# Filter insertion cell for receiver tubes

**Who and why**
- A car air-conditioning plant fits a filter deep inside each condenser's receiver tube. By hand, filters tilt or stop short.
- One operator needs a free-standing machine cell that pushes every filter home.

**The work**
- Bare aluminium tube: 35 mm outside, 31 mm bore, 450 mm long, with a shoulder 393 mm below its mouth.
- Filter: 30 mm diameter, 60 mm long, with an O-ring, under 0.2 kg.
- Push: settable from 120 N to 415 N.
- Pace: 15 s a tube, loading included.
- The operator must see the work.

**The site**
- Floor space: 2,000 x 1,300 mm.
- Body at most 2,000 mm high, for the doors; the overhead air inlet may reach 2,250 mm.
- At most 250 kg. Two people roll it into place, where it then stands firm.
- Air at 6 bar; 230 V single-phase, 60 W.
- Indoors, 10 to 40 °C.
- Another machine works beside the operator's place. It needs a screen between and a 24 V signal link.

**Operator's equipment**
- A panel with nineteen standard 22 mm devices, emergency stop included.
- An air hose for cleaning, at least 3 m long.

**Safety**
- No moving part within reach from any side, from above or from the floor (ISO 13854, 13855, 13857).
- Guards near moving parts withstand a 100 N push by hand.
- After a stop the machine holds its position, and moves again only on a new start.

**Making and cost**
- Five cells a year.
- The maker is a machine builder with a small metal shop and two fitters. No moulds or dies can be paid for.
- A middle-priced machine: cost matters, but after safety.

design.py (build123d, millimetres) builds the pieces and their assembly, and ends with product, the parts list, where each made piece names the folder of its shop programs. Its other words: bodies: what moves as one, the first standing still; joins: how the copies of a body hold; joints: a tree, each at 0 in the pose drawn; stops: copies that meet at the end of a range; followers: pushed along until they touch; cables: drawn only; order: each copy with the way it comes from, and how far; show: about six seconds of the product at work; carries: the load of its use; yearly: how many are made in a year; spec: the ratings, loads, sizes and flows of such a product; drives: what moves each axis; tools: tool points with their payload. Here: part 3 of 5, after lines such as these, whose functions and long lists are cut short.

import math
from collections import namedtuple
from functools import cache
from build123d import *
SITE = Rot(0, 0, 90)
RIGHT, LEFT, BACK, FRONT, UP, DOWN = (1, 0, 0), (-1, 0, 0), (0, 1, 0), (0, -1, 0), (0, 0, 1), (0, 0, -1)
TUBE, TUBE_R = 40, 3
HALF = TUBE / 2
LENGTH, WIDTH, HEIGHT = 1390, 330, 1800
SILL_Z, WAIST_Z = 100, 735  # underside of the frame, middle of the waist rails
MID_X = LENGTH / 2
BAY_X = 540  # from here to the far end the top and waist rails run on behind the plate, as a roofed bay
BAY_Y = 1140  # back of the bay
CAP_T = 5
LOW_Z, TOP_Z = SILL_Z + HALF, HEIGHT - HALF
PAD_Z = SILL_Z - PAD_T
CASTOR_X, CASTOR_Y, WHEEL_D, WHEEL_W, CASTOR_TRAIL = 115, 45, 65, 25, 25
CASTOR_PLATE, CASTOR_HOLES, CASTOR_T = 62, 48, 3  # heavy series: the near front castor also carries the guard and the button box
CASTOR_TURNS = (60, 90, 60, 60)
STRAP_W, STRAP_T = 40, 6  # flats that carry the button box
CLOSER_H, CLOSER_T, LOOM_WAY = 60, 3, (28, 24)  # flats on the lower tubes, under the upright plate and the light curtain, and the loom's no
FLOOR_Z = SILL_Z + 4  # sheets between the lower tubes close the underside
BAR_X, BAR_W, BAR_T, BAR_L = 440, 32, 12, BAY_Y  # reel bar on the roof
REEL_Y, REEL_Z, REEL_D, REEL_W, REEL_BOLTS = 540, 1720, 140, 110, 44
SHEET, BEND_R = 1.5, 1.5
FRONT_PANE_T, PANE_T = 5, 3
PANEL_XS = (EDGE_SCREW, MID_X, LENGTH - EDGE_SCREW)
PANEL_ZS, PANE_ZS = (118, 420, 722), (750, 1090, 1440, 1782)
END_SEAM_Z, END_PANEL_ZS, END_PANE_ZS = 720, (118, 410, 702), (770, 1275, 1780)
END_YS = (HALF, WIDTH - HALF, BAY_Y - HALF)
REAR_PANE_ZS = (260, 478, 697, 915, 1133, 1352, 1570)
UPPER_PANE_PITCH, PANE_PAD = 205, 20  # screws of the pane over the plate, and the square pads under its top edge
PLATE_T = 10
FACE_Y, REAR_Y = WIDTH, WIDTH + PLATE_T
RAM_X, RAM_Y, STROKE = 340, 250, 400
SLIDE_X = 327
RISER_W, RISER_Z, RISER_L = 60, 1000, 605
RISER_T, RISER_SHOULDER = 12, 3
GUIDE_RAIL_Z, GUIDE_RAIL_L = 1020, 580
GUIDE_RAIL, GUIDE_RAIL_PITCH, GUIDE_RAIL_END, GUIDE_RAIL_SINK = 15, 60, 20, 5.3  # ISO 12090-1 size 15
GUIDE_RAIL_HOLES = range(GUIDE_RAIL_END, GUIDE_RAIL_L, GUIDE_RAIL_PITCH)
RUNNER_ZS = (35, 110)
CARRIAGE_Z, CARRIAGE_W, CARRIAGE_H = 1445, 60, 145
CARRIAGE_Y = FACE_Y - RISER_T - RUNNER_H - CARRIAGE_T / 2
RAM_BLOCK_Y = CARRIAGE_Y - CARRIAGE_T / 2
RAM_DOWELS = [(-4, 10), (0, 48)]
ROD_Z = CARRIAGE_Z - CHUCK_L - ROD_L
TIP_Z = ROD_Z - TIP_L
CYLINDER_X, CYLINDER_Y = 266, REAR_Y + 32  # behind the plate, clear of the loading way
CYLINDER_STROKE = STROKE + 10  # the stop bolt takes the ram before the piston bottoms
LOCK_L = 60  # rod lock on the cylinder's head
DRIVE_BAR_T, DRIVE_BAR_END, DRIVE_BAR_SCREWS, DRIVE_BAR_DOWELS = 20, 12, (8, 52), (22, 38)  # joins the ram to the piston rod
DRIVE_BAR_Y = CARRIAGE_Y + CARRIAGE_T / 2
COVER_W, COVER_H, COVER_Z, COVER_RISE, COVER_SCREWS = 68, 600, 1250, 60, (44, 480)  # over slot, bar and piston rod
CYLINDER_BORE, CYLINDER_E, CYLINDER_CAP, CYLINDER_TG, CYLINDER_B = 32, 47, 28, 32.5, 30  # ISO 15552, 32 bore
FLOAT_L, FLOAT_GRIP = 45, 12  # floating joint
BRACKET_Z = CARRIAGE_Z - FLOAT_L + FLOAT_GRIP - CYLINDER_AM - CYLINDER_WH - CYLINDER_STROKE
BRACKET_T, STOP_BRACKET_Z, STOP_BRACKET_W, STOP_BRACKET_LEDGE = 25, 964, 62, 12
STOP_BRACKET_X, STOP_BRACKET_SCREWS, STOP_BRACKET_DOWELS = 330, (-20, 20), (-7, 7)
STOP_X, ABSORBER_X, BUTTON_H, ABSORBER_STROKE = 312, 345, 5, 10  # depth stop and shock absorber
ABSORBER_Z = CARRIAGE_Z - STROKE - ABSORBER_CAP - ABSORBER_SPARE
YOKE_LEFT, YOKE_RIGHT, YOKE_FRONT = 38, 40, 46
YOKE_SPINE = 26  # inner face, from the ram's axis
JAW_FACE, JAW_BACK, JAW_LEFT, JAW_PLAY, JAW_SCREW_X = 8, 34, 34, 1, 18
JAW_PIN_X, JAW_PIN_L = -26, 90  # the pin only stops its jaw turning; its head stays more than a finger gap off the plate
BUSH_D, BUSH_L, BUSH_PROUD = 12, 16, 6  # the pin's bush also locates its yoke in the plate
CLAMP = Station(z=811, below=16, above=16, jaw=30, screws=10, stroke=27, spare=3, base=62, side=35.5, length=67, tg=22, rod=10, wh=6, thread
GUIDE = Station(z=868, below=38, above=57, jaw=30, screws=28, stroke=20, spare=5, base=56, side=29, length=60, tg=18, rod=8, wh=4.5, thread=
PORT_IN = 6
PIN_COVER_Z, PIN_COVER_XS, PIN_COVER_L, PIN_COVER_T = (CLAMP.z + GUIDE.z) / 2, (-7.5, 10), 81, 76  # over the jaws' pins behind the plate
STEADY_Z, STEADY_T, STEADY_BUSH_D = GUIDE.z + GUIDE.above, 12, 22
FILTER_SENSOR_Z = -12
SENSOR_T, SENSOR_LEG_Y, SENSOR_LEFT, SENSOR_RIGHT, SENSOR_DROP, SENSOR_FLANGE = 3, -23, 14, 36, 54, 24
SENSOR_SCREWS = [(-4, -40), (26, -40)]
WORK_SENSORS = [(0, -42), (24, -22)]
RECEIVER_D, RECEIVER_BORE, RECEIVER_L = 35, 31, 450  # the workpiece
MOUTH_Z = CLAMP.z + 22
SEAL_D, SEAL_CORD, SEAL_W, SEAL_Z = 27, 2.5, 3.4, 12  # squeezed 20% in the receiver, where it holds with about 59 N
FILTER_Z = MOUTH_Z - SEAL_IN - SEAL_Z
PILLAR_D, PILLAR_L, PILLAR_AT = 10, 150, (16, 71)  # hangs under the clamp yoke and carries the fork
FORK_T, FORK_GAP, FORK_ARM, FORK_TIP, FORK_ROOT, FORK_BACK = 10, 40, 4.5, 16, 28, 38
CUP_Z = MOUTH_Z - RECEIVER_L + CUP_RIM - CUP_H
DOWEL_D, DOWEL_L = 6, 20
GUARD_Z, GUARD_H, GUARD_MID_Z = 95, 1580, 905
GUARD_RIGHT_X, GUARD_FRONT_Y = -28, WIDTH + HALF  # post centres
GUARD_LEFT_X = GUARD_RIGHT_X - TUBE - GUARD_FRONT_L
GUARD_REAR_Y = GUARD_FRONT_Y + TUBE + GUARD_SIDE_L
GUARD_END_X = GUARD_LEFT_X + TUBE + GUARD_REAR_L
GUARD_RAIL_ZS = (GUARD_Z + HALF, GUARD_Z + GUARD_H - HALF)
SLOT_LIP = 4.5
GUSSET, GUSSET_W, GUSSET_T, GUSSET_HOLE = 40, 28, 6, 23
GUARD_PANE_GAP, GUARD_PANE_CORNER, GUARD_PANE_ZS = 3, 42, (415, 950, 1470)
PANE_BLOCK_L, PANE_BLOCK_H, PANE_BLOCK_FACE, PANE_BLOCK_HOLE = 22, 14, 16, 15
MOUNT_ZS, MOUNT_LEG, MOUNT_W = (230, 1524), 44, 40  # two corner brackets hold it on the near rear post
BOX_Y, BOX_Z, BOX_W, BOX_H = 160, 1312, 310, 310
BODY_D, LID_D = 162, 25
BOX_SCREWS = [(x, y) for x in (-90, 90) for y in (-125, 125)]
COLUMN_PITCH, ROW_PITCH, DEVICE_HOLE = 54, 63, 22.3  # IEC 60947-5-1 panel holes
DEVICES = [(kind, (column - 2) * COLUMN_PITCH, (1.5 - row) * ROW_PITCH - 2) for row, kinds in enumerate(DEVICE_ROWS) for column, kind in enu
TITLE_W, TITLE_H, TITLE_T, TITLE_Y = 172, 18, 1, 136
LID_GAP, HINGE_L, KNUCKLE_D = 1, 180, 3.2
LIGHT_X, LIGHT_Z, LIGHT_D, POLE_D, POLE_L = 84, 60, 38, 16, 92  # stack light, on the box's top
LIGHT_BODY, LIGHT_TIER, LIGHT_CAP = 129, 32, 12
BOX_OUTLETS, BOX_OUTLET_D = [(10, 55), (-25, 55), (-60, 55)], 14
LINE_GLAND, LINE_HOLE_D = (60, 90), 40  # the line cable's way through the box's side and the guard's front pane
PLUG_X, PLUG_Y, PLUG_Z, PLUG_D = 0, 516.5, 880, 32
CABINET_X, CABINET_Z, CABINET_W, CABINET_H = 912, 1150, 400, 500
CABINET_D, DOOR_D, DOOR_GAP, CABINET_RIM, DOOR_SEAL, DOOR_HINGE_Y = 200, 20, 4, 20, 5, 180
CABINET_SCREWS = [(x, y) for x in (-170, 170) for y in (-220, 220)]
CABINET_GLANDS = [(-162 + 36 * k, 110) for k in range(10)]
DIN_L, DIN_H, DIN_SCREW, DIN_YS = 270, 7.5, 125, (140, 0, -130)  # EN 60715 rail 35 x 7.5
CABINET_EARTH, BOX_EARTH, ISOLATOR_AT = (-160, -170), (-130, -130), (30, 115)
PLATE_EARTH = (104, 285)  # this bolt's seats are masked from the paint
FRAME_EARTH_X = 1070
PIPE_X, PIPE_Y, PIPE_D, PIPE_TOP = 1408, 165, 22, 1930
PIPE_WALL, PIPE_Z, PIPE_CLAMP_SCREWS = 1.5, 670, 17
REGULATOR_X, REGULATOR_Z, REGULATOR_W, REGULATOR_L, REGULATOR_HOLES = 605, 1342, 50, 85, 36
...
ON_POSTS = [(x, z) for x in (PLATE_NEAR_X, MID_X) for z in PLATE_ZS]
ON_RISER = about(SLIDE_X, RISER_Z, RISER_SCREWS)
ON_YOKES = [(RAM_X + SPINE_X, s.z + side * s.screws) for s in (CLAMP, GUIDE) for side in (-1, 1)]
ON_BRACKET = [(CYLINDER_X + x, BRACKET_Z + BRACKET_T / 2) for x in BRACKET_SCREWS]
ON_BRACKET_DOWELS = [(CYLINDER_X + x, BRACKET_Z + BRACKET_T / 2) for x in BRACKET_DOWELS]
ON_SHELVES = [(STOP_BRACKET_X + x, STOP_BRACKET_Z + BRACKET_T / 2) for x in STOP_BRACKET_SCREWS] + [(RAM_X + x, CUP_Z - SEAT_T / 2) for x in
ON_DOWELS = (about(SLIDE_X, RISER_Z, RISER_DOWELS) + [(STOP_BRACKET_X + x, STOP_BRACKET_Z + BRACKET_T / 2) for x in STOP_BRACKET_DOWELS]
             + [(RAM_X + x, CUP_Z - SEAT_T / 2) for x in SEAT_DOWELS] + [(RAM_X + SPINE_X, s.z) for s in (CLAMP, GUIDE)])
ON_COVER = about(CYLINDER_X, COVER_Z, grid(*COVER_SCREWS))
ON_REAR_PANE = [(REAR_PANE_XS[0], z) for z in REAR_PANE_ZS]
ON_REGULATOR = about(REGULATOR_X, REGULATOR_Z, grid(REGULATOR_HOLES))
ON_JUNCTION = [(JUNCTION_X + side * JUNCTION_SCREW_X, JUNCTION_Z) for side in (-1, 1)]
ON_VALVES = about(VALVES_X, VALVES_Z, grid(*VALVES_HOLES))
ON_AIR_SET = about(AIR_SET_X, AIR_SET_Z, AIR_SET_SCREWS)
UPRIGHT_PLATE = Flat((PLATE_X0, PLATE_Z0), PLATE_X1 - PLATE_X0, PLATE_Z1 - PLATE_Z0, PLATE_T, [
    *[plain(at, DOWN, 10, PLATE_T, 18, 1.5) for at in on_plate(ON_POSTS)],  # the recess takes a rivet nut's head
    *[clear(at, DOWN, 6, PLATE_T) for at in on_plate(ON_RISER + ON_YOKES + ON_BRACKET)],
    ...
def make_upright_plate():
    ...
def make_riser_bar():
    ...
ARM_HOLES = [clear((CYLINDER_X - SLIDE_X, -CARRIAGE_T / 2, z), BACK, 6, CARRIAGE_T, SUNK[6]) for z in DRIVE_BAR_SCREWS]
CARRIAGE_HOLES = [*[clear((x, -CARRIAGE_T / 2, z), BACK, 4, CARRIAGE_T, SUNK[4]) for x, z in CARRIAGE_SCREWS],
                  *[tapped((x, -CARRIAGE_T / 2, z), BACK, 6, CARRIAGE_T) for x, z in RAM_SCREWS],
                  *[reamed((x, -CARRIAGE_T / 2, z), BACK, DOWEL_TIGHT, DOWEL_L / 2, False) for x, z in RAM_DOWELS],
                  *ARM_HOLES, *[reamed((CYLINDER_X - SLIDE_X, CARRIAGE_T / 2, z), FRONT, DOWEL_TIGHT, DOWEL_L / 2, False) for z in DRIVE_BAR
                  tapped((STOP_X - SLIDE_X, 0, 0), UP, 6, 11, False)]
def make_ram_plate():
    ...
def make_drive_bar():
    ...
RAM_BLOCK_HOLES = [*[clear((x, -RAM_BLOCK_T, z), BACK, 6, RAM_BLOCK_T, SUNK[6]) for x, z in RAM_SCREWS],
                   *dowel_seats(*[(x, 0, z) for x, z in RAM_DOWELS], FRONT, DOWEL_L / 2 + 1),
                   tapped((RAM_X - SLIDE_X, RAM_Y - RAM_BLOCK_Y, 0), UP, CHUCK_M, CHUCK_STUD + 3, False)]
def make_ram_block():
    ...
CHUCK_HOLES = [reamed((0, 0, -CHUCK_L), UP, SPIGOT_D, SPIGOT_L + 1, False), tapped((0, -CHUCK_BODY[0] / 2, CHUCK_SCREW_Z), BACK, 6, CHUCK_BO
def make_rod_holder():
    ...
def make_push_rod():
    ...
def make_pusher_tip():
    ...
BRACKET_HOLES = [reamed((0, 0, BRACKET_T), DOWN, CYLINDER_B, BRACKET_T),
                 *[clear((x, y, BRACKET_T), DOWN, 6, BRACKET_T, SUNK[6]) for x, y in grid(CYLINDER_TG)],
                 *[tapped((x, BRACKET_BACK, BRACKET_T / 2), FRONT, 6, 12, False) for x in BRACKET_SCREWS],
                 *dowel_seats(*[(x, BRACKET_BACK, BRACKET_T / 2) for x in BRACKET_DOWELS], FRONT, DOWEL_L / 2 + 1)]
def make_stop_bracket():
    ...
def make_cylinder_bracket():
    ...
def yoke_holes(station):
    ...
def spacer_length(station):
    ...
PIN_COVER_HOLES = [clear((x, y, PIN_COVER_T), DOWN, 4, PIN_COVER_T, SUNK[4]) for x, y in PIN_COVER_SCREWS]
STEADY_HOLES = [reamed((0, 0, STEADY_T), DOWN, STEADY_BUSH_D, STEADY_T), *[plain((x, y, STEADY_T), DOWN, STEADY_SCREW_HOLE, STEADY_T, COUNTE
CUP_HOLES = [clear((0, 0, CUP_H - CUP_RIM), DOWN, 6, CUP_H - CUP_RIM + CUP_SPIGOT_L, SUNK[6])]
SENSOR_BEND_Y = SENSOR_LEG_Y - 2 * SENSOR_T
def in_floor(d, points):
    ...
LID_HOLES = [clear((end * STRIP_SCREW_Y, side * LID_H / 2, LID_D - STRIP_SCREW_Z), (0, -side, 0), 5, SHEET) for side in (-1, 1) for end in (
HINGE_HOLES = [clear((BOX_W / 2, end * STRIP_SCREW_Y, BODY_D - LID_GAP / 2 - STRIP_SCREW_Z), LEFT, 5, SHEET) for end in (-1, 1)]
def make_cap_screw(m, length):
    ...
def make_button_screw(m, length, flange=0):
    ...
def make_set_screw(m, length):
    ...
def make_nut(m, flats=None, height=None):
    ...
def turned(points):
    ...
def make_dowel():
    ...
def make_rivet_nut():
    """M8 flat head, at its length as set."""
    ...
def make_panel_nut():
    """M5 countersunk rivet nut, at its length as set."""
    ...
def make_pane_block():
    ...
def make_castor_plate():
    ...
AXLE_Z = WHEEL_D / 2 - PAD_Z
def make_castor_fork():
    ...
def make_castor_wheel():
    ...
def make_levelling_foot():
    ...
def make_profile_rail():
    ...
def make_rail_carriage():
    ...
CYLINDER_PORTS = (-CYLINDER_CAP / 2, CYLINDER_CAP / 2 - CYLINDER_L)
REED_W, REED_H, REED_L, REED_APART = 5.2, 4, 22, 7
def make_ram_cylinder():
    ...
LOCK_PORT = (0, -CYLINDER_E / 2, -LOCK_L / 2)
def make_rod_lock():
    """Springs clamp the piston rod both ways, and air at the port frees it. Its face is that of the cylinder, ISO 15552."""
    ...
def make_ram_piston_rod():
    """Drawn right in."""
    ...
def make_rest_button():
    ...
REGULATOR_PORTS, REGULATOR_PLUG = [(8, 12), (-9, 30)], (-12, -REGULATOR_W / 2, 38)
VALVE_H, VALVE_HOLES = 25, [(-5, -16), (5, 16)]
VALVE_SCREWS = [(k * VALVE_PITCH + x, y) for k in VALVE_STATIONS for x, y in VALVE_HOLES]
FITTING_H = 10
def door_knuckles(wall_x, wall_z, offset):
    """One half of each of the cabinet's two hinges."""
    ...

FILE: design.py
def make_cabinet():
    """A seam-welded box; a gutter round its opening meets the door's gasket."""
    depth, width, height = CABINET_D - DOOR_D - DOOR_GAP, CABINET_W - 2 * CABINET_RIM, CABINET_H - 2 * CABINET_RIM
    with BuildPart() as cabinet:
        slab(CABINET_W, CABINET_H, 2 * SHEET, 0, depth)
        slab(width + 2 * SHEET, height + 2 * SHEET, 2 * SHEET, depth, DOOR_GAP + DOOR_D - SHEET - DOOR_SEAL)
        slab(CABINET_W - 2 * SHEET, CABINET_H - 2 * SHEET, SHEET, SHEET, depth - 2 * SHEET, Mode.SUBTRACT)
        slab(width, height, SHEET, SHEET, CABINET_D, Mode.SUBTRACT)
        door_knuckles(-CABINET_W / 2, depth - 12, -20)
        drill([*in_floor(7.5, CABINET_SCREWS), *in_floor(6.5, [(side * DIN_SCREW, y) for y in DIN_YS for side in (-1, 1)]),
               *[plain((x, -CABINET_H / 2, z), BACK, 16.3, SHEET) for x, z in CABINET_GLANDS], plain((CABINET_W / 2, *ISOLATOR_AT), LEFT, DEVICE_HOLE, SHEET)])
    return cabinet.part


def make_cabinet_lid():
    """The cabinet's door with its foamed-in gasket. It stays locked in work; hinge pins and the lock's cam aren't drawn."""
    rim, lock = CABINET_D - DOOR_D, (CABINET_W / 2 - 2 * CABINET_RIM, 0, CABINET_D)
    width, height = CABINET_W - 2 * CABINET_RIM, CABINET_H - 2 * CABINET_RIM
    with BuildPart() as door:
        slab(CABINET_W - DOOR_GAP, CABINET_H - DOOR_GAP, 2 * SHEET, rim, DOOR_D)
        slab(CABINET_W - DOOR_GAP - 2 * SHEET, CABINET_H - DOOR_GAP - 2 * SHEET, SHEET, rim, DOOR_D - SHEET, Mode.SUBTRACT)
        slab(width + 2 * DOOR_SEAL, height + 2 * DOOR_SEAL, 6, CABINET_D - SHEET, -DOOR_SEAL)
        slab(width - DOOR_SEAL, height - DOOR_SEAL, 1, CABINET_D - SHEET, -DOOR_SEAL, Mode.SUBTRACT)
        door_knuckles((DOOR_GAP - CABINET_W) / 2, rim + 12, 0)
        boss(lock, UP, 28, 5)
        bore(lock, UP, 16, 5)
        boss(lock, UP, 7, 5)
    return door.part


PADLOCK_D, PADLOCK_Y = 8, 22


def make_main_switch_bezel():
    """The front plate; in the off position a padlock goes through its eye and the handle's."""
    with BuildPart() as plate:
        slab(64, 64, 5, 0, 6)
        boss((0, 0, 0), DOWN, 22, 14)
        block((PADLOCK_Y - 7, PADLOCK_Y + 7), (-10, -6), (6, 26))
        bore((PADLOCK_Y, 0, 18), FRONT, PADLOCK_D, 10)
    return plate.part


def make_main_switch_knob():
    with BuildPart() as handle:
        boss((0, 0, 6), UP, 28, 6)
        slab(11, 2 * PADLOCK_Y + 16, 4, 8, 20)
        bore((-6, PADLOCK_Y, 18), RIGHT, PADLOCK_D, 12)
    return handle.part


def make_light_pole():
    r = POLE_D / 2
    return turned([(5, -10), (r, -10), (r, 0), (14, 0), (14, 5), (r, 8), (r, POLE_L), (5, POLE_L)])


def make_light_body():
    r = LIGHT_D / 2
    return turned([(0, 0), (11, 0), (12, 13), (r - 1, 14), (r, 16), (r, LIGHT_BODY), (0, LIGHT_BODY)])


@cache
def make_light_tier(height):
    with BuildPart() as tier:
        Cylinder(LIGHT_D / 2, height, align=(Align.CENTER, Align.CENTER, Align.MIN))
        chamfer(tier.edges().filter_by(GeomType.CIRCLE), 0.7)
    return tier.part


@cache
def make_din_rail():
    with BuildPart() as rail:
        with BuildSketch(Plane.YZ):
            Polygon((0, 0), (13.5, 0), (13.5, DIN_H - 1), (17.5, DIN_H - 1), (17.5, DIN_H), (12.5, DIN_H), (12.5, 1), (0, 1), align=None)
            mirror(about=Plane.YZ)
        extrude(amount=DIN_L / 2, both=True)
        with GridLocations(2 * DIN_SCREW, 1, 2, 1):
            Hole(3.1)
    return rail.part


# Rail-mounted units: place along the rail, rail, width, height, depth, terminals in a row
Module = namedtuple("Module", "x y width height depth poles")
BREAKER = Module(-90, DIN_YS[0], 36, 85, 68, 2)
SUPPLY = Module(-25, DIN_YS[0], 52, 90, 90, 3)
SAFETY_RELAY = Module(55, DIN_YS[0], 45, 100, 110, 6)
CONTROLLER = Module(0, DIN_YS[1], 175, 90, 80, 24)
TERMINALS = Module(0, DIN_YS[2], 208, 44, 44, 26)
TERMINAL_STEP = 10


def terminal(module, pole, side):
    """The mouth of a terminal in the top (side 1) or bottom row, from the unit's foot on the rail."""
    return (pole - (module.poles - 1) / 2) * module.width / module.poles, side * (module.height / 2 - 6), DIN_H + module.depth - TERMINAL_STEP


@cache
def make_rail_module(module):
    top = DIN_H + module.depth
    with BuildPart() as unit:
        with BuildSketch(Plane.YZ):
            Polygon((0, DIN_H), (17.5, DIN_H), (17.5, DIN_H - 1), (16.9, DIN_H - 1), (17.5, 4), (19, 4), (19, DIN_H), (module.height / 2, DIN_H),
                    (module.height / 2, top - TERMINAL_STEP), (module.height / 2 - 12, top - TERMINAL_STEP), (module.height / 2 - 12, top), (0, top), align=None)
            mirror(about=Plane.YZ)
        extrude(amount=module.width / 2, both=True)
        with Locations(*[terminal(module, pole, side) for pole in range(module.poles) for side in (-1, 1)]):
            Box(5, 5, 4, mode=Mode.SUBTRACT)
        if module is BREAKER:
            block((-16, 16), (0, 8), (top, top + 9))  # toggle
    return unit.part


@cache
def make_earth_stud():
    return turned([(0, 0), (7, 0), (7, 1), (2.5, 1), (2.5, 12), (0, 12)])


@cache
def make_ring_terminal(m):
    with BuildPart() as ring:
        boss((0, 0, 0), UP, m + 5, 0.8)
        block((-2, 2), (0, 12), (0, 0.8))
        boss((0, 9, 2.6), BACK, 5, 11)
        bore((0, 12, 2.6), BACK, 3, 8)
        bore((0, 0, 0), UP, m + 0.3, 0.8)
    return ring.part


def make_mains_plug():
    with BuildPart() as plug:
        revolve(half_section([(0, 0), (7, 0), (9, 18), (18, 30), (18, 52), (0, 52)]), Axis.Z)
        for x in (-9.5, 9.5):
            boss((x, 0, 52), UP, 4.8, 19)
    return plug.part


def make_line_plug():
    r = PLUG_D / 2
    return turned([(0, -22), (11, -22), (r, -6), (r, 0), (r - 2, 0), (r - 2, 8), (r, 8), (r, 55), (r - 2, 55), (r - 2, 42), (0, 42)])


def make_line_plug_ring():
    r = PLUG_D / 2
    return turned([(r - 2, 0), (r + 0.5, 0), (r + 0.5, 8), (r - 2, 8)])


# ---------------------------------------------------------------- where everything stands

def front(x, z, off=0, y=FACE_Y):
    """On the plate's front, `off` above it, with y upward."""
    return facing((x, y - off, z), FRONT, RIGHT)


def rear(x, z, off=0):
    return facing((x, REAR_Y + off, z), BACK, LEFT)


def far_end(y, z, off=0, x=LENGTH):
    return facing((x + off, y, z), RIGHT, BACK)


def on_holes(at, holes, off=0):
    """A screw's place in each hole of a piece that stands at `at`."""
    return [at * facing(Vector(hole.at) + Vector(hole.way) * (hole.sunk - off), -Vector(hole.way)) for hole in holes]


def lifted(places, height):
    return [at * Pos(0, 0, height) for at in places]


def behind(places, depth):
    return [at * facing((0, 0, -depth), DOWN, RIGHT) for at in places]


def spot(at, x=0, y=0, z=0):
    return (at * Pos(x, y, z)).position


POST_NAMES = [f"{where} {row} post-1" for row in ("front", "rear") for where in ("Near", "Middle", "Far")] + ["Near bay post-1", "Far bay post-1"]
TWO_LEVELS, THREE_LEVELS = (LOW_Z, TOP_Z), (LOW_Z, WAIST_Z, TOP_Z)
# Rails and ties as (post, post, height)
SPANS = {"Long rail": [(a, a + 1, z) for a in (3, 4) for z in TWO_LEVELS] + [(a, a + 1, z) for a in (0, 1) for z in THREE_LEVELS],
         "Cross tie": [(0, 3, z) for z in THREE_LEVELS] + [(1, 4, z) for z in TWO_LEVELS] + [(2, 5, LOW_Z)],
         "Pipe tie": [(2, 5, WAIST_Z), (2, 5, TOP_Z)],
         "Bay rail": [(a, 7, z) for a in (5, 6) for z in THREE_LEVELS]}


def spanning(name):
    ends = [(*POSTS[a], POSTS[b][1], z) for a, b, z in SPANS[name]]
    return [facing((x + HALF, y, z), RIGHT, BACK) if y == other else facing((x, y + HALF, z), BACK, LEFT) for x, y, other, z in ends]


PADS = [facing((0, 0, PAD_Z), UP, RIGHT), facing((LENGTH, 0, SILL_Z), DOWN, LEFT), facing((BAY_X, BAY_Y, SILL_Z), DOWN, RIGHT), facing((LENGTH, BAY_Y, PAD_Z), UP, LEFT)]
CASTORS = [Pos(p.X, p.Y, PAD_Z) for p in (spot(pad, CASTOR_X, CASTOR_Y) for pad in PADS)]
FORKS = [at * Rot(0, 0, turn) for at, turn in zip(CASTORS, CASTOR_TURNS)]
FEET = [Pos(p.X, p.Y, 0) for p in (spot(pad, HALF, HALF) for pad in PADS)]
REEL = Pos(BAR_X, REEL_Y, REEL_Z)
REEL_BAR = facing((BAR_X, 0, HEIGHT + BAR_T / 2), BACK, LEFT)

LOWER_PANEL_AT, END_PANEL_AT, END_PANE_AT, ROOF_AT = front(*LOWER_PANEL.corner, y=0), far_end(*END_PANEL.corner), far_end(*END_PANE.corner), Pos(*ROOF_PANE.corner, HEIGHT)

PANEL_SCREWS = [*on_holes(LOWER_PANEL_AT, LOWER_PANEL.holes), *on_holes(END_PANEL_AT, END_PANEL.holes),
                *[far_end(y, z, PANE_T) for y in END_YS for z in END_PANE_ZS]]
PANEL_NUTS = [*[front(x, z, y=0) for x in PANEL_XS for z in PANEL_ZS + PANE_ZS], *on_holes(END_PANEL_AT, END_PANEL.holes, -SHEET), *on_holes(END_PANE_AT, END_PANE.holes, -PANE_T)]
RAM_ROOF_AT, UPPER_PANE_AT = Pos(*RAM_ROOF_PANE.corner, HEIGHT), front(*UPPER_REAR_PANE.corner, -FRONT_PANE_T, y=REAR_Y)
ROOF_NUTS = [Pos(x, y, HEIGHT) for x, y in ON_TOP_RAILS]
EMITTERS, DETECTORS = ([facing((BEAM_X, y, z), way) for z in BEAM_ZS] for y, way in ((TUBE, BACK), (WIDTH - TUBE, FRONT)))
CURTAIN_SCREW_YS = (HALF + CURTAIN_SCREW, WIDTH - HALF - CURTAIN_SCREW)
CURTAIN = [facing((TUBE + CURTAIN_CLAMP_T, y + CURTAIN_EAR, CURTAIN_Z), RIGHT, way) for y, way in zip(CURTAIN_SCREW_YS, (DOWN, UP))]
CURTAIN_NUTS = [facing((TUBE, y, z), RIGHT, UP) for y in CURTAIN_SCREW_YS for z in CURTAIN_CLAMP_ZS]
REAR_BLOCKS = [facing((LENGTH - TUBE, REAR_BLOCK_Y, z), DOWN, RIGHT) for z in REAR_PANE_ZS]
REAR_BLOCK_SEATS = [at * facing((0, 0, 0), LEFT, UP) for at in REAR_BLOCKS]

RAM_PLATE = Pos(SLIDE_X, CARRIAGE_Y, CARRIAGE_Z)
RAM_BLOCK = Pos(SLIDE_X, RAM_BLOCK_Y, CARRIAGE_Z)
DRIVE_BAR = Pos(CYLINDER_X, DRIVE_BAR_Y, CARRIAGE_Z)
HOLDER = Pos(RAM_X, RAM_Y, CARRIAGE_Z)
CYLINDER = facing((CYLINDER_X, CYLINDER_Y, BRACKET_Z), UP, LEFT)
BARREL = CYLINDER * Pos(0, 0, -LOCK_L)
ABSORBER = Pos(ABSORBER_X, CARRIAGE_Y, ABSORBER_Z)
RAM_THROTTLES = [BARREL * facing((0, -CYLINDER_E / 2, z), FRONT, way) for z, way in zip(CYLINDER_PORTS, ((-1, 0, 1), LEFT))]
LOCK_ELBOW = CYLINDER * facing(LOCK_PORT, FRONT, LEFT)
RAM_REEDS = [BARREL * facing((1.5 + REED_H - CYLINDER_E / 2, 0, -CYLINDER_CAP - 20 - down), LEFT, DOWN) for down in (0, STROKE)]
CLAMP_AT, GUIDE_AT = Pos(RAM_X, RAM_Y, CLAMP.z), Pos(RAM_X, RAM_Y, GUIDE.z)
CLAMP_DRIVE, GUIDE_DRIVE = facing((RAM_X, REAR_Y, CLAMP.z), FRONT, RIGHT), facing((RAM_X, REAR_Y, GUIDE.z), FRONT, LEFT)
DRIVES = ((CLAMP, CLAMP_DRIVE), (GUIDE, GUIDE_DRIVE))
JAW_THROTTLES = [at * facing((0, -s.side / 2, z), FRONT, (1 if s is CLAMP else -1, 0, out)) for s, at in DRIVES for z, out in ((-PORT_IN, -0.5), (PORT_IN - s.length, 0))]
JAW_REEDS = [facing((RAM_X + s.side / 2 - REED_H, REAR_Y + (s.length + s.spare - side * s.stroke) / 2, s.z + side * REED_APART / 2), RIGHT, FRONT)
             for s in (CLAMP, GUIDE) for side in (-1, 1)]
STEADY, NEST = Pos(RAM_X, RAM_Y, STEADY_Z), Pos(RAM_X, RAM_Y, CUP_Z)
PIN_COVER = rear(RAM_X + JAW_PIN_X, PIN_COVER_Z)
PILLAR = CLAMP_AT * facing((*PILLAR_AT, -CLAMP.below), DOWN, RIGHT)
SENSOR_BRACKET = facing((RAM_X, RAM_Y + SENSOR_BEND_Y, CLAMP.z - CLAMP.below), DOWN, BACK)
EYES = [GUIDE_AT * facing((YOKE_SPINE, 0, FILTER_SENSOR_Z), RIGHT, UP), *[CLAMP_AT * facing((x, SENSOR_LEG_Y + 3, z - CLAMP.below), FRONT, RIGHT) for x, z in WORK_SENSORS]]

REGULATOR, JUNCTION = front(REGULATOR_X, REGULATOR_Z), front(JUNCTION_X, JUNCTION_Z)
REGULATOR_ELBOWS = [REGULATOR * facing((-REGULATOR_W / 2, y, z), LEFT, FRONT) for y, z in REGULATOR_PORTS]
BOARD_TOP = JUNCTION * Pos(0, 0, BOARD_Z + BOARD_T)
VALVES, AIR_SET = rear(VALVES_X, VALVES_Z), rear(AIR_SET_X, AIR_SET_Z)
DUMP_COIL, PRESSURE_SWITCH = AIR_SET * facing((AIR_PITCH, 20, AIR_SET_OFF), BACK, LEFT), AIR_SET * Pos(2 * AIR_PITCH, 0, AIR_SET_OFF + 20)
HOSE_PLUG, MAINS_PLUG = facing((PIPE_X + 30, 330, 10), BACK, RIGHT), facing((1120, 700, 18), BACK, RIGHT)  # they lie on the floor

BOX, CABINET_AT = facing((0, BOX_Y, BOX_Z), LEFT, FRONT), rear(CABINET_X, CABINET_Z)
LID = facing((0, 0, BODY_D + LID_D), DOWN, LEFT)
TITLE = BOX * Pos(0, TITLE_Y, BODY_D + LID_D)
BOX_RAIL = BOX * facing((0, 0, SHEET), UP, BACK)
DIN_RAILS = [BOX_RAIL, *[CABINET_AT * Pos(0, y, SHEET) for y in DIN_YS]]
LIGHT = BOX * facing((LIGHT_X, BOX_H / 2, LIGHT_Z), BACK, RIGHT)
GLANDS = [CABINET_AT * facing((x, -CABINET_H / 2, z), FRONT, RIGHT) for x, z in CABINET_GLANDS]
LINE_GLAND_AT = BOX * facing((-BOX_W / 2, *LINE_GLAND), LEFT, BACK)
ISOLATOR = CABINET_AT * facing((CABINET_W / 2, *ISOLATOR_AT), RIGHT, DOWN)  # in the side wall, so that no live wire goes to the door
EARTH_STUDS = [wall_at * Pos(*at, SHEET) for box, lid, at in ((CABINET_AT, facing((0, 0, CABINET_D), DOWN, RIGHT), CABINET_EARTH), (BOX, LID, BOX_EARTH)) for wall_at in (box, box * lid)]
EARTH_STUDS += [rear(FRAME_EARTH_X, LOW_Z, -PLATE_T)]
EARTH_BOLT = rear(*PLATE_EARTH)
# Cable saddles, with what each is stuck to
SADDLES = [*[("Long rail-5", facing((x, TUBE, LOW_Z), BACK, UP)) for x in (220, 500)],
           ("Cross tie-4", facing((MID_X, LOOM_CROSS_Y, LOW_Z + HALF), UP, BACK)), ("Long rail-3", facing((LOOM_END_X, WIDTH - HALF, LOW_Z + HALF), UP, RIGHT)),
           *[(POST_NAMES[4], far_end(TRUNK_Y, z, x=MID_X + HALF)) for z in (260, 540)],
           *[("Upright plate-1", at) for at in (front(*SENSOR_SADDLE), rear(*VALVE_SADDLE), rear(VALVES_X - RAM_VALVE * VALVE_PITCH, TUBE_HOLE[1]))],
           *[("Upright plate-1", rear(x, z) * Rot(0, 0, 90)) for x, z in (REED_SADDLE, (400, EARTH_RUN_Z), (800, EARTH_RUN_Z))]]


def devices(*endings):
    return [BOX * Pos(x, y, BODY_D + LID_D) for kind, x, y in DEVICES if kind.endswith(endings)]


def on_rail(module):
    return CABINET_AT * Pos(module.x, module.y, SHEET)


GUARD_POSTS = [(GUARD_LEFT_X, GUARD_FRONT_Y), (GUARD_RIGHT_X, GUARD_FRONT_Y), (GUARD_LEFT_X, GUARD_REAR_Y), (GUARD_END_X, GUARD_REAR_Y)]
BAR_FACES = [(GUARD_Z + TUBE, UP), (GUARD_Z + GUARD_H - TUBE, DOWN)]
MID_BAR_FACES = {(2, RIGHT): [(GUARD_MID_Z - HALF, DOWN)], (3, LEFT): [(GUARD_MID_Z + HALF, UP)]}
GUSSETS = [facing(Vector(*GUARD_POSTS[post], z) + Vector(way) * HALF, up, way)
           for post, way in ((0, RIGHT), (1, LEFT), (0, BACK), (2, FRONT), (2, RIGHT), (3, LEFT))
           for z, up in BAR_FACES + MID_BAR_FACES.get((post, way), [])]
ON_BARS = [at * Pos(GUSSET_HOLE, 0, 0) for at in GUSSETS]
ON_GUARD_POSTS = [at * facing((0, 0, GUSSET_HOLE), RIGHT, UP) for at in GUSSETS]
MOUNT_ON_GUARD = [facing((GUARD_RIGHT_X, WIDTH, z), FRONT, UP) for z in MOUNT_ZS]
MOUNT_ON_FRAME = [facing((0, WIDTH - HALF, z), LEFT, UP) for z in MOUNT_ZS]
PANE_SEATS = [facing((x, y + HALF, z), BACK, UP) for x, y in GUARD_POSTS[2:] for z in GUARD_PANE_ZS]
PANE_BLOCKS = [facing(Vector(*GUARD_POSTS[post], z) + Vector(way) * HALF, Vector(way).cross(Vector(face)), -Vector(way))
               for post, way, face in ((0, RIGHT, FRONT), (1, LEFT, FRONT), (0, BACK, LEFT), (2, FRONT, LEFT)) for z in GUARD_PANE_ZS]
BLOCK_SEATS = [at * facing((0, 0, 0), LEFT, UP) for at in PANE_BLOCKS]
PLUG_SEAT = front(PLUG_CLIP_X, GUARD_MID_Z, y=GUARD_REAR_Y - HALF)
LINE_PLUG = facing((PLUG_X, PLUG_Y, PLUG_Z), RIGHT, BACK)

PLACES = {
    "Near front post": [Pos(*POSTS[0], SILL_Z)],
    "Middle front post": [Pos(*POSTS[1], SILL_Z)],
    "Far front post": [Pos(*POSTS[2], SILL_Z)],
    "Near rear post": [Pos(*POSTS[3], SILL_Z)],
    "Middle rear post": [Pos(*POSTS[4], SILL_Z)],
    "Far rear post": [Pos(*POSTS[5], SILL_Z)],
    "Near bay post": [Pos(*POSTS[6], SILL_Z)],
    "Far bay post": [Pos(*POSTS[7], SILL_Z)],
    "Long rail": [at * Rot(0, 0, 180 if z == TOP_Z else 0) for at, (_, _, z) in zip(spanning("Long rail"), SPANS["Long rail"])],
    "Cross tie": spanning("Cross tie"),
    "Pipe tie": spanning("Pipe tie"),
    "Bay rail": spanning("Bay rail") + [facing((BAY_X + HALF, WIDTH, z), BACK, LEFT) for z in TWO_LEVELS],
    "Post cap": [Pos(x, y, HEIGHT - CAP_T) for x, y in POSTS],
    "Castor pad": PADS,
    "Box strap": [facing((STRAP_T / 2, TUBE, BOX_Z + y), BACK, DOWN) for x, y in BOX_SCREWS if x > 0],
    "Reel bar": [REEL_BAR],
    "Reel bar tie": [facing((BAY_X, BAY_Y - HALF, HEIGHT - BAR_T / 2), LEFT, BACK)],
    "Pane pad": [Pos(x, FACE_Y + PLATE_T / 2, z - PANE_PAD / 2) for x, z in ON_PANE_PADS],
    "Floor sheet": [Pos(x, TUBE, FLOOR_Z) for x in (TUBE, MID_X + HALF)],
    "Sill bar": [facing((TUBE - TUBE_R - CLOSER_T, TUBE, SILL_Z + TUBE), UP, BACK)],
    "Near slot bar": [Pos(TUBE, WIDTH - TUBE_R, SILL_Z + TUBE)],
    "Far slot bar": [Pos(MID_X + HALF, WIDTH - TUBE_R, SILL_Z + TUBE)],
    "Rivet nut": [facing((x, WIDTH, z), BACK) for x, z in ON_POSTS] + MOUNT_ON_FRAME,
    "Panel rivet nut": PANEL_NUTS + EMITTERS + DETECTORS + CURTAIN_NUTS + REAR_BLOCK_SEATS + ROOF_NUTS,
    "Castor plate": CASTORS,
    "Castor fork": FORKS,
    "Castor wheel": [at * facing((-CASTOR_TRAIL, 0, AXLE_Z), BACK) for at in FORKS],
    "Castor screw": [at * facing((x, y, -CASTOR_T), DOWN) for at in CASTORS for x, y in grid(CASTOR_HOLES)],
    "Levelling foot": FEET,
    "Foot nut": lifted(FEET, PAD_Z - NUT[12][1]),
    "Upright plate": [front(*UPRIGHT_PLATE.corner, -PLATE_T)],
    "Plate screw": [rear(x, z) for x, z in ON_POSTS],
    "Lower panel": [LOWER_PANEL_AT],
    "End panel": [END_PANEL_AT],
    "Front pane": [front(*FRONT_PANE.corner, y=0), facing((LENGTH - FRONT_PANE.corner[0], -FRONT_PANE_T, FRONT_PANE.corner[1]), BACK, LEFT)],
    "End pane": [END_PANE_AT],
    "Roof pane": [ROOF_AT],
    "Ram roof pane": [RAM_ROOF_AT],
    "Panel screw": PANEL_SCREWS,
    "Pane screw": [front(x, z, FRONT_PANE_T, y=0) for x in PANEL_XS for z in PANE_ZS] + on_holes(RAM_ROOF_AT, RAM_ROOF_PANE.holes) + on_holes(ROOF_AT, ROOF_PANE.holes),
    "Rear pane": [front(*REAR_PANE.corner)],
    "Rear pane block": REAR_BLOCKS,
    "Rear block screw": lifted(REAR_BLOCK_SEATS, GUSSET_T),
    "Rear pane screw": [front(x, z, FRONT_PANE_T) for x, z in ON_REAR_PANE] + [rear(REAR_PANE_XS[1], z, -PLATE_T) for z in REAR_PANE_ZS],
    "Upper rear pane": [UPPER_PANE_AT],
    "Upper pane screw": [rear(x, z, FRONT_PANE_T) for x, z in ON_UPPER_PANE + ON_PANE_PADS],
    "Riser bar": [Pos(SLIDE_X, FACE_Y, RISER_Z)],
    "Plate dowel": [front(x, z, -PLATE_T) for x, z in ON_DOWELS] + [rear(x, z, -PLATE_T) for x, z in ON_BRACKET_DOWELS],
    "Tooling screw": [rear(x, z) for x, z in ON_RISER + ON_YOKES],
    "Bracket screw": [rear(x, z) for x, z in ON_SHELVES],
    "Profile rail": [Pos(SLIDE_X, FACE_Y - RISER_T, GUIDE_RAIL_Z)],
    "Rail screw": [front(SLIDE_X, GUIDE_RAIL_Z + z, RISER_T + GUIDE_RAIL - GUIDE_RAIL_SINK) for z in GUIDE_RAIL_HOLES],
    "Rail carriage": [Pos(SLIDE_X, FACE_Y - RISER_T, CARRIAGE_Z + z) * Rot(0, turn, 0) for z, turn in zip(RUNNER_ZS, (180, 0))],  # both grease nipples point outward
    "Ram plate": [RAM_PLATE],
    "Carriage screw": on_holes(RAM_PLATE, CARRIAGE_HOLES[:8]),
    "Ram dowel": [RAM_BLOCK * facing((x, DOWEL_L / 2, z), FRONT) for x, z in RAM_DOWELS] + [DRIVE_BAR * facing((0, -DOWEL_L / 2, z), BACK) for z in DRIVE_BAR_DOWELS],
    "Ram block": [RAM_BLOCK],
    "Ram screw": on_holes(RAM_BLOCK, RAM_BLOCK_HOLES[:4]),
    "Rod holder": [HOLDER],
    "Set screw": on_holes(HOLDER, CHUCK_HOLES[1:]),
    "Push rod": [Pos(RAM_X, RAM_Y, ROD_Z)],
    "Pusher tip": [Pos(RAM_X, RAM_Y, TIP_Z)],
    "Rest button": [Pos(STOP_X, CARRIAGE_Y, CARRIAGE_Z)],
    "Drive bar": [DRIVE_BAR],
    "Drive bar screw": on_holes(RAM_PLATE, ARM_HOLES),
    "Stop bracket": [Pos(STOP_BRACKET_X, CARRIAGE_Y, STOP_BRACKET_Z)],
    "Cylinder bracket": [CYLINDER],
    "Cylinder bracket screw": [front(x, z) for x, z in ON_BRACKET],
    "Ram cylinder": [BARREL],
    "Rod lock": [CYLINDER],
    "Ram piston rod": lifted([BARREL], CYLINDER_STROKE),
    "Cylinder screw": on_holes(CYLINDER, BRACKET_HOLES[1:5]),
    "Rod nut": [Pos(CYLINDER_X, CYLINDER_Y, CARRIAGE_Z - FLOAT_L - 5)],
    "Floating joint": [Pos(CYLINDER_X, CYLINDER_Y, CARRIAGE_Z)],
    "Drive cover": [front(CYLINDER_X, COVER_Z, y=REAR_Y + COVER_RISE + SHEET)],
    "Cover standoff": [rear(x, z) for x, z in ON_COVER],
    "Cover screw": [rear(x, z, COVER_RISE + SHEET) for x, z in ON_COVER],
    "Stop bolt": [Pos(STOP_X, CARRIAGE_Y, CARRIAGE_Z - STROKE - BUTTON_H - HEX_HEAD[10][1])],
    "Stop nut": [Pos(STOP_X, CARRIAGE_Y, STOP_BRACKET_Z + BRACKET_T)],
    "Absorber body": [ABSORBER],
    "Absorber plunger": [ABSORBER],
    "Absorber nut": [Pos(ABSORBER_X, CARRIAGE_Y, STOP_BRACKET_Z + BRACKET_T)],
    "Clamp yoke": [CLAMP_AT],
    "Guide yoke": [GUIDE_AT],
    "Pin bush": [front(RAM_X + JAW_PIN_X, s.z, -BUSH_PROUD) for s in (CLAMP, GUIDE)],
    "Fixed jaw": [CLAMP_AT],
    "Moving jaw": [CLAMP_AT * Pos(0, CLAMP.stroke, 0)],
    "Fixed sleeve half": [GUIDE_AT],
    "Moving sleeve half": [GUIDE_AT * Pos(0, GUIDE.stroke, 0)],
    "Jaw screw": on_holes(CLAMP_AT, yoke_holes(CLAMP)[-2:]) + on_holes(GUIDE_AT, yoke_holes(GUIDE)[-2:]),
    "Shoulder screw": [facing((RAM_X + JAW_PIN_X, RAM_Y + JAW_BACK + s.stroke, s.z), BACK) for s in (CLAMP, GUIDE)],
    "Pin cover": [PIN_COVER],
    "Pin cover screw": on_holes(PIN_COVER, PIN_COVER_HOLES),
    "Clamp cylinder": [CLAMP_DRIVE],
    "Clamp piston rod": [CLAMP_DRIVE],
    "Clamp cylinder screw": [rear(x, z, CLAMP.length) for x, z in about(RAM_X, CLAMP.z, grid(CLAMP.tg))],
    "Clamp spacer": lifted([CLAMP_DRIVE], CLAMP.wh),
    "Clamp rod washer": lifted([CLAMP_DRIVE], CLAMP.wh + spacer_length(CLAMP) + CLAMP.web),
    "Clamp rod screw": lifted([CLAMP_DRIVE], CLAMP.wh + spacer_length(CLAMP) + CLAMP.web + WASHER[6][2]),
    "Guide cylinder": [GUIDE_DRIVE],
    "Guide piston rod": [GUIDE_DRIVE],
    "Guide cylinder screw": [rear(x, z, GUIDE.length) for x, z in about(RAM_X, GUIDE.z, grid(GUIDE.tg))],
    "Guide spacer": lifted([GUIDE_DRIVE], GUIDE.wh),
    "Guide rod washer": lifted([GUIDE_DRIVE], GUIDE.wh + spacer_length(GUIDE) + GUIDE.web),
    "Guide rod screw": lifted([GUIDE_DRIVE], GUIDE.wh + spacer_length(GUIDE) + GUIDE.web + WASHER[4][2]),
    "Steady plate": [STEADY],
    "Steady bush": lifted([STEADY], STEADY_T),
    "Steady screw": on_holes(STEADY, STEADY_HOLES[1:]),
    "Nest bracket": [NEST],
    "Nest cup": [NEST],
    "Cup screw": on_holes(NEST, CUP_HOLES),
    "Fork pillar": [PILLAR],
    "Receiver fork": lifted([CLAMP_AT], -CLAMP.below - PILLAR_L - FORK_T),
    "Fork screw": lifted([PILLAR], PILLAR_L + FORK_T),
    "Receiver": [Pos(RAM_X, RAM_Y, MOUTH_Z - RECEIVER_L)],
    "Filter": [Pos(RAM_X, RAM_Y, FILTER_Z)],
    "Filter seal": [Pos(RAM_X, RAM_Y, FILTER_Z + SEAL_Z)],
    "Sensor bracket": [SENSOR_BRACKET],
    "Sensor bracket screw": [CLAMP_AT * facing((x, y, -CLAMP.below - SENSOR_T), DOWN) for x, y in SENSOR_SCREWS],
    "Part sensor": EYES,
    "Sensor nut": lifted(EYES[:1], YOKE_RIGHT - YOKE_SPINE) + lifted(EYES[1:], SENSOR_T + 3),
    "Reed switch": RAM_REEDS + JAW_REEDS,
    "Beam emitter": EMITTERS,
    "Beam detector": DETECTORS,
    "Curtain emitter": CURTAIN[:1],
    "Curtain detector": CURTAIN[1:],
    "Curtain clamp": [at * Pos(0, -CURTAIN_EAR) for at in CURTAIN_NUTS],
    "Curtain screw": lifted(CURTAIN_NUTS, CURTAIN_CLAMP_T),
    "Cable saddle": [at for _, at in SADDLES],
    "Cable tie": [Pos(BUNDLE_X, BUNDLE_Y, z) for z in BUNDLE_TIE_ZS],
    "Grommet": [facing((HALF, TUBE, BEAM_LEAD_Z), BACK), facing((0, WIDTH - HALF, BEAM_LEAD_Z), LEFT)],
    "Loom grommet": on_holes(Pos(*POSTS[0], SILL_Z), LOOM_HOLES),
    "Tube grommet": [rear(*TUBE_HOLE)],
    "Lead grommet": [rear(*REED_HOLE)],
    "Junction box": [JUNCTION],
    "Junction lid": lifted([JUNCTION], JUNCTION_D),
    "Junction screw": [front(x, z, 2.5) for x, z in ON_JUNCTION],
    "Junction gland": [JUNCTION * facing((side * JUNCTION_W / 2, 0, JUNCTION_ENTRY), (side, 0, 0), BACK) for side in (-1, 1)],
    "Sensor board": lifted([JUNCTION], BOARD_Z),
    "Sensor socket": [BOARD_TOP * Pos(x, y) for x, y in SENSOR_SOCKETS],
    "Trunk socket": [BOARD_TOP * Pos(*TRUNK_SOCKET) * Rot(0, 0, -90)],
    "Board screw": [BOARD_TOP * Pos(x, y) for x, y in grid(*BOARD_HOLES)],
    "Junction lid screw": [JUNCTION * Pos(x, y, JUNCTION_D + JUNCTION_LID - 2) for x, y in grid(*JUNCTION_LID_SCREWS)],
    "Ram speed controller": RAM_THROTTLES,
    "Lock elbow": [LOCK_ELBOW],
    "Jaw speed controller": JAW_THROTTLES,
    "Push-in elbow": REGULATOR_ELBOWS,
    "Thrust regulator": [REGULATOR],
    "Regulator screw": [front(x, z, REGULATOR_L - 13) for x, z in ON_REGULATOR],
    "Valve manifold": [VALVES],
    "Solenoid valve": [VALVES * Pos(k * VALVE_PITCH, 0, VALVES_T) for k in (RAM_VALVE, CLAMP_VALVE, GUIDE_VALVE)],
    "Lock valve": [VALVES * Pos(LOCK_VALVE * VALVE_PITCH, 0, VALVES_T)],
    "Valve screw": [VALVES * Pos(x, y, VALVES_T + VALVE_H) for x, y in VALVE_SCREWS],

    "Manifold screw": [rear(x, z, 12) for x, z in ON_VALVES],
    "Air set": [AIR_SET],
    "Air bowl": [AIR_SET * facing((-AIR_PITCH, -20, AIR_SET_OFF), FRONT)],
    "Shut-off knob": [AIR_SET * facing((-2 * AIR_PITCH, 20, AIR_SET_OFF), BACK)],
    "Pressure knob": [AIR_SET * facing((-AIR_PITCH, 20, AIR_SET_OFF), BACK)],
    "Dump valve coil": [DUMP_COIL],
    "Pressure switch": [PRESSURE_SWITCH],
    "Air set screw": [rear(x, z, 4) for x, z in ON_AIR_SET],
    "Tube clip": [rear(x, z) for x, z in CLIPS_REAR],
    "Clip screw": [rear(x, z, 3) for x, z in CLIPS_REAR],
    "Air pipe": [Pos(PIPE_X, PIPE_Y, PIPE_Z)],
    "Pipe clamp": [facing((PIPE_X, PIPE_Y, z), way, BACK) for way in (LEFT, RIGHT) for z in (WAIST_Z, TOP_Z)],
    "Pipe clamp screw": [far_end(PIPE_Y + side * PIPE_CLAMP_SCREWS, z, 2 * (PIPE_X - LENGTH) - PANE_T) for side in (-1, 1) for z in (WAIST_Z, TOP_Z)],
    "Pipe fitting": [Pos(PIPE_X, PIPE_Y, PIPE_TOP), facing((PIPE_X, PIPE_Y, PIPE_Z), DOWN)],
    "Air coupler": [Pos(PIPE_X, PIPE_Y, PIPE_TOP + FITTING_H)],
    "Push-in fitting": [facing((PIPE_X, PIPE_Y, PIPE_Z - FITTING_H), DOWN)],
    "Hose plug": [HOSE_PLUG],
    "Reel case": [REEL],
    "Reel drum": [REEL * facing((-REEL_W / 2, 0, 0), RIGHT)],
    "Reel bolt": [Pos(BAR_X, REEL_Y + side * REEL_BOLTS / 2, HEIGHT + BAR_T) for side in (-1, 1)],
    "Button box": [BOX],
    "Button lid": [BOX * LID],
    "Lid strip": [BOX * facing((0, side * (BOX_H / 2 - SHEET), BODY_D), (0, -side, 0), UP) for side in (-1, 1)],
    "Lid hinge": [BOX * Pos(BOX_W / 2, 0, BODY_D - LID_GAP / 2)],
    "Lid screw": on_holes(BOX * LID, LID_HOLES) + on_holes(BOX, HINGE_HOLES),
    "Box screw": [BOX * Pos(x, y, SHEET) for x, y in BOX_SCREWS],
    "Cabinet screw": [CABINET_AT * Pos(x, y, SHEET) for x, y in CABINET_SCREWS],
    "Title plate": [TITLE],
    "Title screw": lifted([TITLE], TITLE_T),
    "Title nut": behind([TITLE], SHEET),
    "Button bezel": devices("button"),
    "Green button": devices("Green button"),
    "Red button": devices("Red button"),
    "Yellow button": devices("Yellow button"),
    "Black button": devices("Black button"),
    "Button contacts": devices("button"),
    "Lamp bezel": devices("lens"),
    "Green lens": devices("Green lens"),
    "Red lens": devices("Red lens"),
    "White lens": devices("White lens"),
    "Lamp terminals": devices("lens"),
    "Selector bezel": devices("selector"),
    "Selector knob": [at * Rot(0, 0, 45) for at in devices("selector")],
    "Selector contacts": devices("selector"),
    "Emergency stop bezel": devices("stop"),
    "Emergency stop button": devices("stop"),
    "Emergency stop contacts": devices("stop"),
    "Buzzer": devices("buzzer"),
    "Buzzer terminals": devices("buzzer"),
    "Light pole": [LIGHT],
    "Light body": lifted([LIGHT], POLE_L),
    "Green tier": lifted([LIGHT], POLE_L + LIGHT_BODY),
    "Amber tier": lifted([LIGHT], POLE_L + LIGHT_BODY + LIGHT_TIER),
    "Red tier": lifted([LIGHT], POLE_L + LIGHT_BODY + 2 * LIGHT_TIER),
    "Light cap": lifted([LIGHT], POLE_L + LIGHT_BODY + 3 * LIGHT_TIER),
    "Box grommet": [BOX * facing((x, -BOX_H / 2, z), FRONT) for x, z in BOX_OUTLETS],
    "Cable gland": GLANDS,
    "Gland nut": behind([LIGHT, *GLANDS], SHEET),
    "Line gland": [LINE_GLAND_AT],
    "Line gland nut": behind([LINE_GLAND_AT], SHEET),
    "Mounting rail": DIN_RAILS,
    "Box rail screw": [BOX_RAIL * Pos(side * DIN_SCREW, 0, 1) for side in (-1, 1)],
    "Mounting rail screw": [at * Pos(side * DIN_SCREW, 0, 1) for at in DIN_RAILS[1:] for side in (-1, 1)],
    "Terminal row": [BOX_RAIL, on_rail(TERMINALS)],
    "Cabinet": [CABINET_AT],
    "Cabinet lid": [CABINET_AT],
    "Circuit breaker": [on_rail(BREAKER)],
    "Power supply": [on_rail(SUPPLY)],
    "Safety relay": [on_rail(SAFETY_RELAY)],
    "Controller": [on_rail(CONTROLLER)],
    "Main switch bezel": [ISOLATOR],
    "Main switch knob": [ISOLATOR],
    "Main switch contacts": [ISOLATOR],
    "Earth stud": EARTH_STUDS,
    "Earth ring terminal": lifted(EARTH_STUDS, 1),
    "Earth nut": lifted(EARTH_STUDS, 1.8),
    "Earth bolt": [front(*PLATE_EARTH)],
    "Earth bolt terminal": [EARTH_BOLT],
    "Earth bolt nut": lifted([EARTH_BOLT], 0.8),
    "Mains plug": [MAINS_PLUG],
    "Guard post": [Pos(x, y, GUARD_Z) for x, y in GUARD_POSTS],
    "Guard front bar": [facing((GUARD_LEFT_X + HALF, GUARD_FRONT_Y, z), RIGHT, BACK) for z in GUARD_RAIL_ZS],
    "Guard side bar": [facing((GUARD_LEFT_X, GUARD_FRONT_Y + HALF, z), BACK, LEFT) for z in GUARD_RAIL_ZS],
    "Guard rear bar": [facing((GUARD_LEFT_X + HALF, GUARD_REAR_Y, z), RIGHT, BACK) for z in (*GUARD_RAIL_ZS, GUARD_MID_Z)],
    "Corner bracket": GUSSETS,
    "Bar slot nut": lifted(ON_BARS, -SLOT_LIP),
    "Post slot nut": lifted(ON_GUARD_POSTS + MOUNT_ON_GUARD, -SLOT_LIP),
    "Corner screw": lifted(ON_BARS + ON_GUARD_POSTS, GUSSET_T),
    "Pane slot nut": lifted([PLUG_SEAT, *PANE_SEATS, *BLOCK_SEATS], -SLOT_LIP),
    "Pane block": PANE_BLOCKS,
    "Pane block screw": lifted(BLOCK_SEATS, GUSSET_T),
    "Guard front pane": [front(*GUARD_FRONT_PANE.corner, PANE_BLOCK_FACE, y=GUARD_FRONT_Y)],
    "Guard side pane": [far_end(*GUARD_SIDE_PANE.corner, -PANE_T, x=GUARD_LEFT_X - PANE_BLOCK_FACE)],
    "Guard rear pane": [front(*GUARD_REAR_PANE.corner, -PANE_T, y=GUARD_REAR_Y + HALF)],
    "Guard pane screw": lifted(PANE_SEATS, PANE_T) + [at * facing((-PANE_BLOCK_HOLE, -PANE_BLOCK_FACE - PANE_T, 0), FRONT) for at in PANE_BLOCKS],
    "Line plug": [LINE_PLUG],
    "Line plug ring": [LINE_PLUG],
    "Plug clip": [PLUG_SEAT * Rot(0, 0, -90)],
    "Guard fitting screw": lifted([PLUG_SEAT], 3),
    "Guard bracket": [facing((0, WIDTH, z), FRONT, LEFT) for z in MOUNT_ZS],
    "Guard bracket screw": lifted(MOUNT_ON_GUARD, GUSSET_T),
    "Guard frame screw": lifted(MOUNT_ON_FRAME, GUSSET_T),
}

if __name__ == "__main__":
    assembly = Compound(children=[
        *[SITE * at * make_near_front_post() for at in PLACES["Near front post"]],  # Near front post
        *[SITE * at * make_middle_front_post() for at in PLACES["Middle front post"]],  # Middle front post
        *[SITE * at * make_far_front_post() for at in PLACES["Far front post"]],  # Far front post
        *[SITE * at * make_near_rear_post() for at in PLACES["Near rear post"]],  # Near rear post
        *[SITE * at * make_middle_rear_post() for at in PLACES["Middle rear post"]],  # Middle rear post
        *[SITE * at * make_far_rear_post() for at in PLACES["Far rear post"]],  # Far rear post
        *[SITE * at * make_near_bay_post() for at in PLACES["Near bay post"]],  # Near bay post
        *[SITE * at * make_far_bay_post() for at in PLACES["Far bay post"]],  # Far bay post
        *[SITE * at * make_long_rail() for at in PLACES["Long rail"]],  # Long rail
        *[SITE * at * make_cross_tie() for at in PLACES["Cross tie"]],  # Cross tie
        *[SITE * at * make_pipe_tie() for at in PLACES["Pipe tie"]],  # Pipe tie
        *[SITE * at * make_bay_rail() for at in PLACES["Bay rail"]],  # Bay rail
        *[SITE * at * make_post_cap() for at in PLACES["Post cap"]],  # Post cap
        *[SITE * at * make_castor_pad() for at in PLACES["Castor pad"]],  # Castor pad
        *[SITE * at * make_box_strap() for at in PLACES["Box strap"]],  # Box strap
        *[SITE * at * make_reel_bar() for at in PLACES["Reel bar"]],  # Reel bar
        *[SITE * at * make_reel_bar_tie() for at in PLACES["Reel bar tie"]],  # Reel bar tie
        *[SITE * at * make_pane_pad() for at in PLACES["Pane pad"]],  # Pane pad
        *[SITE * at * make_floor_sheet() for at in PLACES["Floor sheet"]],  # Floor sheet
        *[SITE * at * make_sill_bar() for at in PLACES["Sill bar"]],  # Sill bar
        *[SITE * at * make_near_slot_bar() for at in PLACES["Near slot bar"]],  # Near slot bar
        *[SITE * at * make_far_slot_bar() for at in PLACES["Far slot bar"]],  # Far slot bar
        *[SITE * at * make_rivet_nut() for at in PLACES["Rivet nut"]],  # Rivet nut
        *[SITE * at * make_panel_nut() for at in PLACES["Panel rivet nut"]],  # Panel rivet nut
        *[SITE * at * make_castor_plate() for at in PLACES["Castor plate"]],  # Castor plate
        *[SITE * at * make_castor_fork() for at in PLACES["Castor fork"]],  # Castor fork
        *[SITE * at * make_castor_wheel() for at in PLACES["Castor wheel"]],  # Castor wheel
        *[SITE * at * make_button_screw(6, 12) for at in PLACES["Castor screw"]],  # Castor screw
        *[SITE * at * make_levelling_foot() for at in PLACES["Levelling foot"]],  # Levelling foot
        *[SITE * at * make_nut(12) for at in PLACES["Foot nut"]],  # Foot nut
        *[SITE * at * make_upright_plate() for at in PLACES["Upright plate"]],  # Upright plate
        *[SITE * at * make_button_screw(8, 25) for at in PLACES["Plate screw"]],  # Plate screw
        *[SITE * at * make_lower_panel() for at in PLACES["Lower panel"]],  # Lower panel
        *[SITE * at * make_end_panel() for at in PLACES["End panel"]],  # End panel
        *[SITE * at * make_front_pane() for at in PLACES["Front pane"]],  # Front pane
        *[SITE * at * make_end_pane() for at in PLACES["End pane"]],  # End pane
        *[SITE * at * make_roof_pane() for at in PLACES["Roof pane"]],  # Roof pane
        *[SITE * at * make_ram_roof_pane() for at in PLACES["Ram roof pane"]],  # Ram roof pane
        *[SITE * at * make_button_screw(5, 12, 11.8) for at in PLACES["Panel screw"]],  # Panel screw
        *[SITE * at * make_button_screw(5, 16, 11.8) for at in PLACES["Pane screw"]],  # Pane screw
        *[SITE * at * make_rear_pane() for at in PLACES["Rear pane"]],  # Rear pane
        *[SITE * at * make_pane_block() for at in PLACES["Rear pane block"]],  # Rear pane block
        *[SITE * at * make_cap_screw(5, 16) for at in PLACES["Rear block screw"]],  # Rear block screw
        *[SITE * at * make_button_screw(5, 12, 11.8) for at in PLACES["Rear pane screw"]],  # Rear pane screw
        *[SITE * at * make_upper_rear_pane() for at in PLACES["Upper rear pane"]],  # Upper rear pane
        *[SITE * at * make_button_screw(5, 14, 11.8) for at in PLACES["Upper pane screw"]],  # Upper pane screw
        *[SITE * at * make_riser_bar() for at in PLACES["Riser bar"]],  # Riser bar
        *[SITE * at * make_dowel() for at in PLACES["Plate dowel"]],  # Plate dowel
        *[SITE * at * make_cap_screw(6, 20) for at in PLACES["Tooling screw"]],  # Tooling screw
        *[SITE * at * make_cap_screw(8, 25) for at in PLACES["Bracket screw"]],  # Bracket screw
        *[SITE * at * make_profile_rail() for at in PLACES["Profile rail"]],  # Profile rail
        *[SITE * at * make_cap_screw(4, 20) for at in PLACES["Rail screw"]],  # Rail screw
        *[SITE * at * make_rail_carriage() for at in PLACES["Rail carriage"]],  # Rail carriage
        *[SITE * at * make_ram_plate() for at in PLACES["Ram plate"]],  # Ram plate
        *[SITE * at * make_cap_screw(4, 20) for at in PLACES["Carriage screw"]],  # Carriage screw
        *[SITE * at * make_dowel() for at in PLACES["Ram dowel"]],  # Ram dowel
        *[SITE * at * make_ram_block() for at in PLACES["Ram block"]],  # Ram block
        *[SITE * at * make_cap_screw(6, 45) for at in PLACES["Ram screw"]],  # Ram screw
        *[SITE * at * make_rod_holder() for at in PLACES["Rod holder"]],  # Rod holder
        *[SITE * at * make_set_screw(6, 12) for at in PLACES["Set screw"]],  # Set screw
        *[SITE * at * make_push_rod() for at in PLACES["Push rod"]],  # Push rod
        *[SITE * at * make_pusher_tip() for at in PLACES["Pusher tip"]],  # Pusher tip
        *[SITE * at * make_rest_button() for at in PLACES["Rest button"]],  # Rest button
        *[SITE * at * make_drive_bar() for at in PLACES["Drive bar"]],  # Drive bar
        *[SITE * at * make_cap_screw(6, 25) for at in PLACES["Drive bar screw"]],  # Drive bar screw
        *[SITE * at * make_stop_bracket() for at in PLACES["Stop bracket"]],  # Stop bracket
        *[SITE * at * make_cylinder_bracket() for at in PLACES["Cylinder bracket"]],  # Cylinder bracket
        *[SITE * at * make_cap_screw(6, 20) for at in PLACES["Cylinder bracket screw"]],  # Cylinder bracket screw
        *[SITE * at * make_ram_cylinder() for at in PLACES["Ram cylinder"]],  # Ram cylinder
        *[SITE * at * make_rod_lock() for at in PLACES["Rod lock"]],  # Rod lock
        *[SITE * at * make_ram_piston_rod() for at in PLACES["Ram piston rod"]],  # Ram piston rod
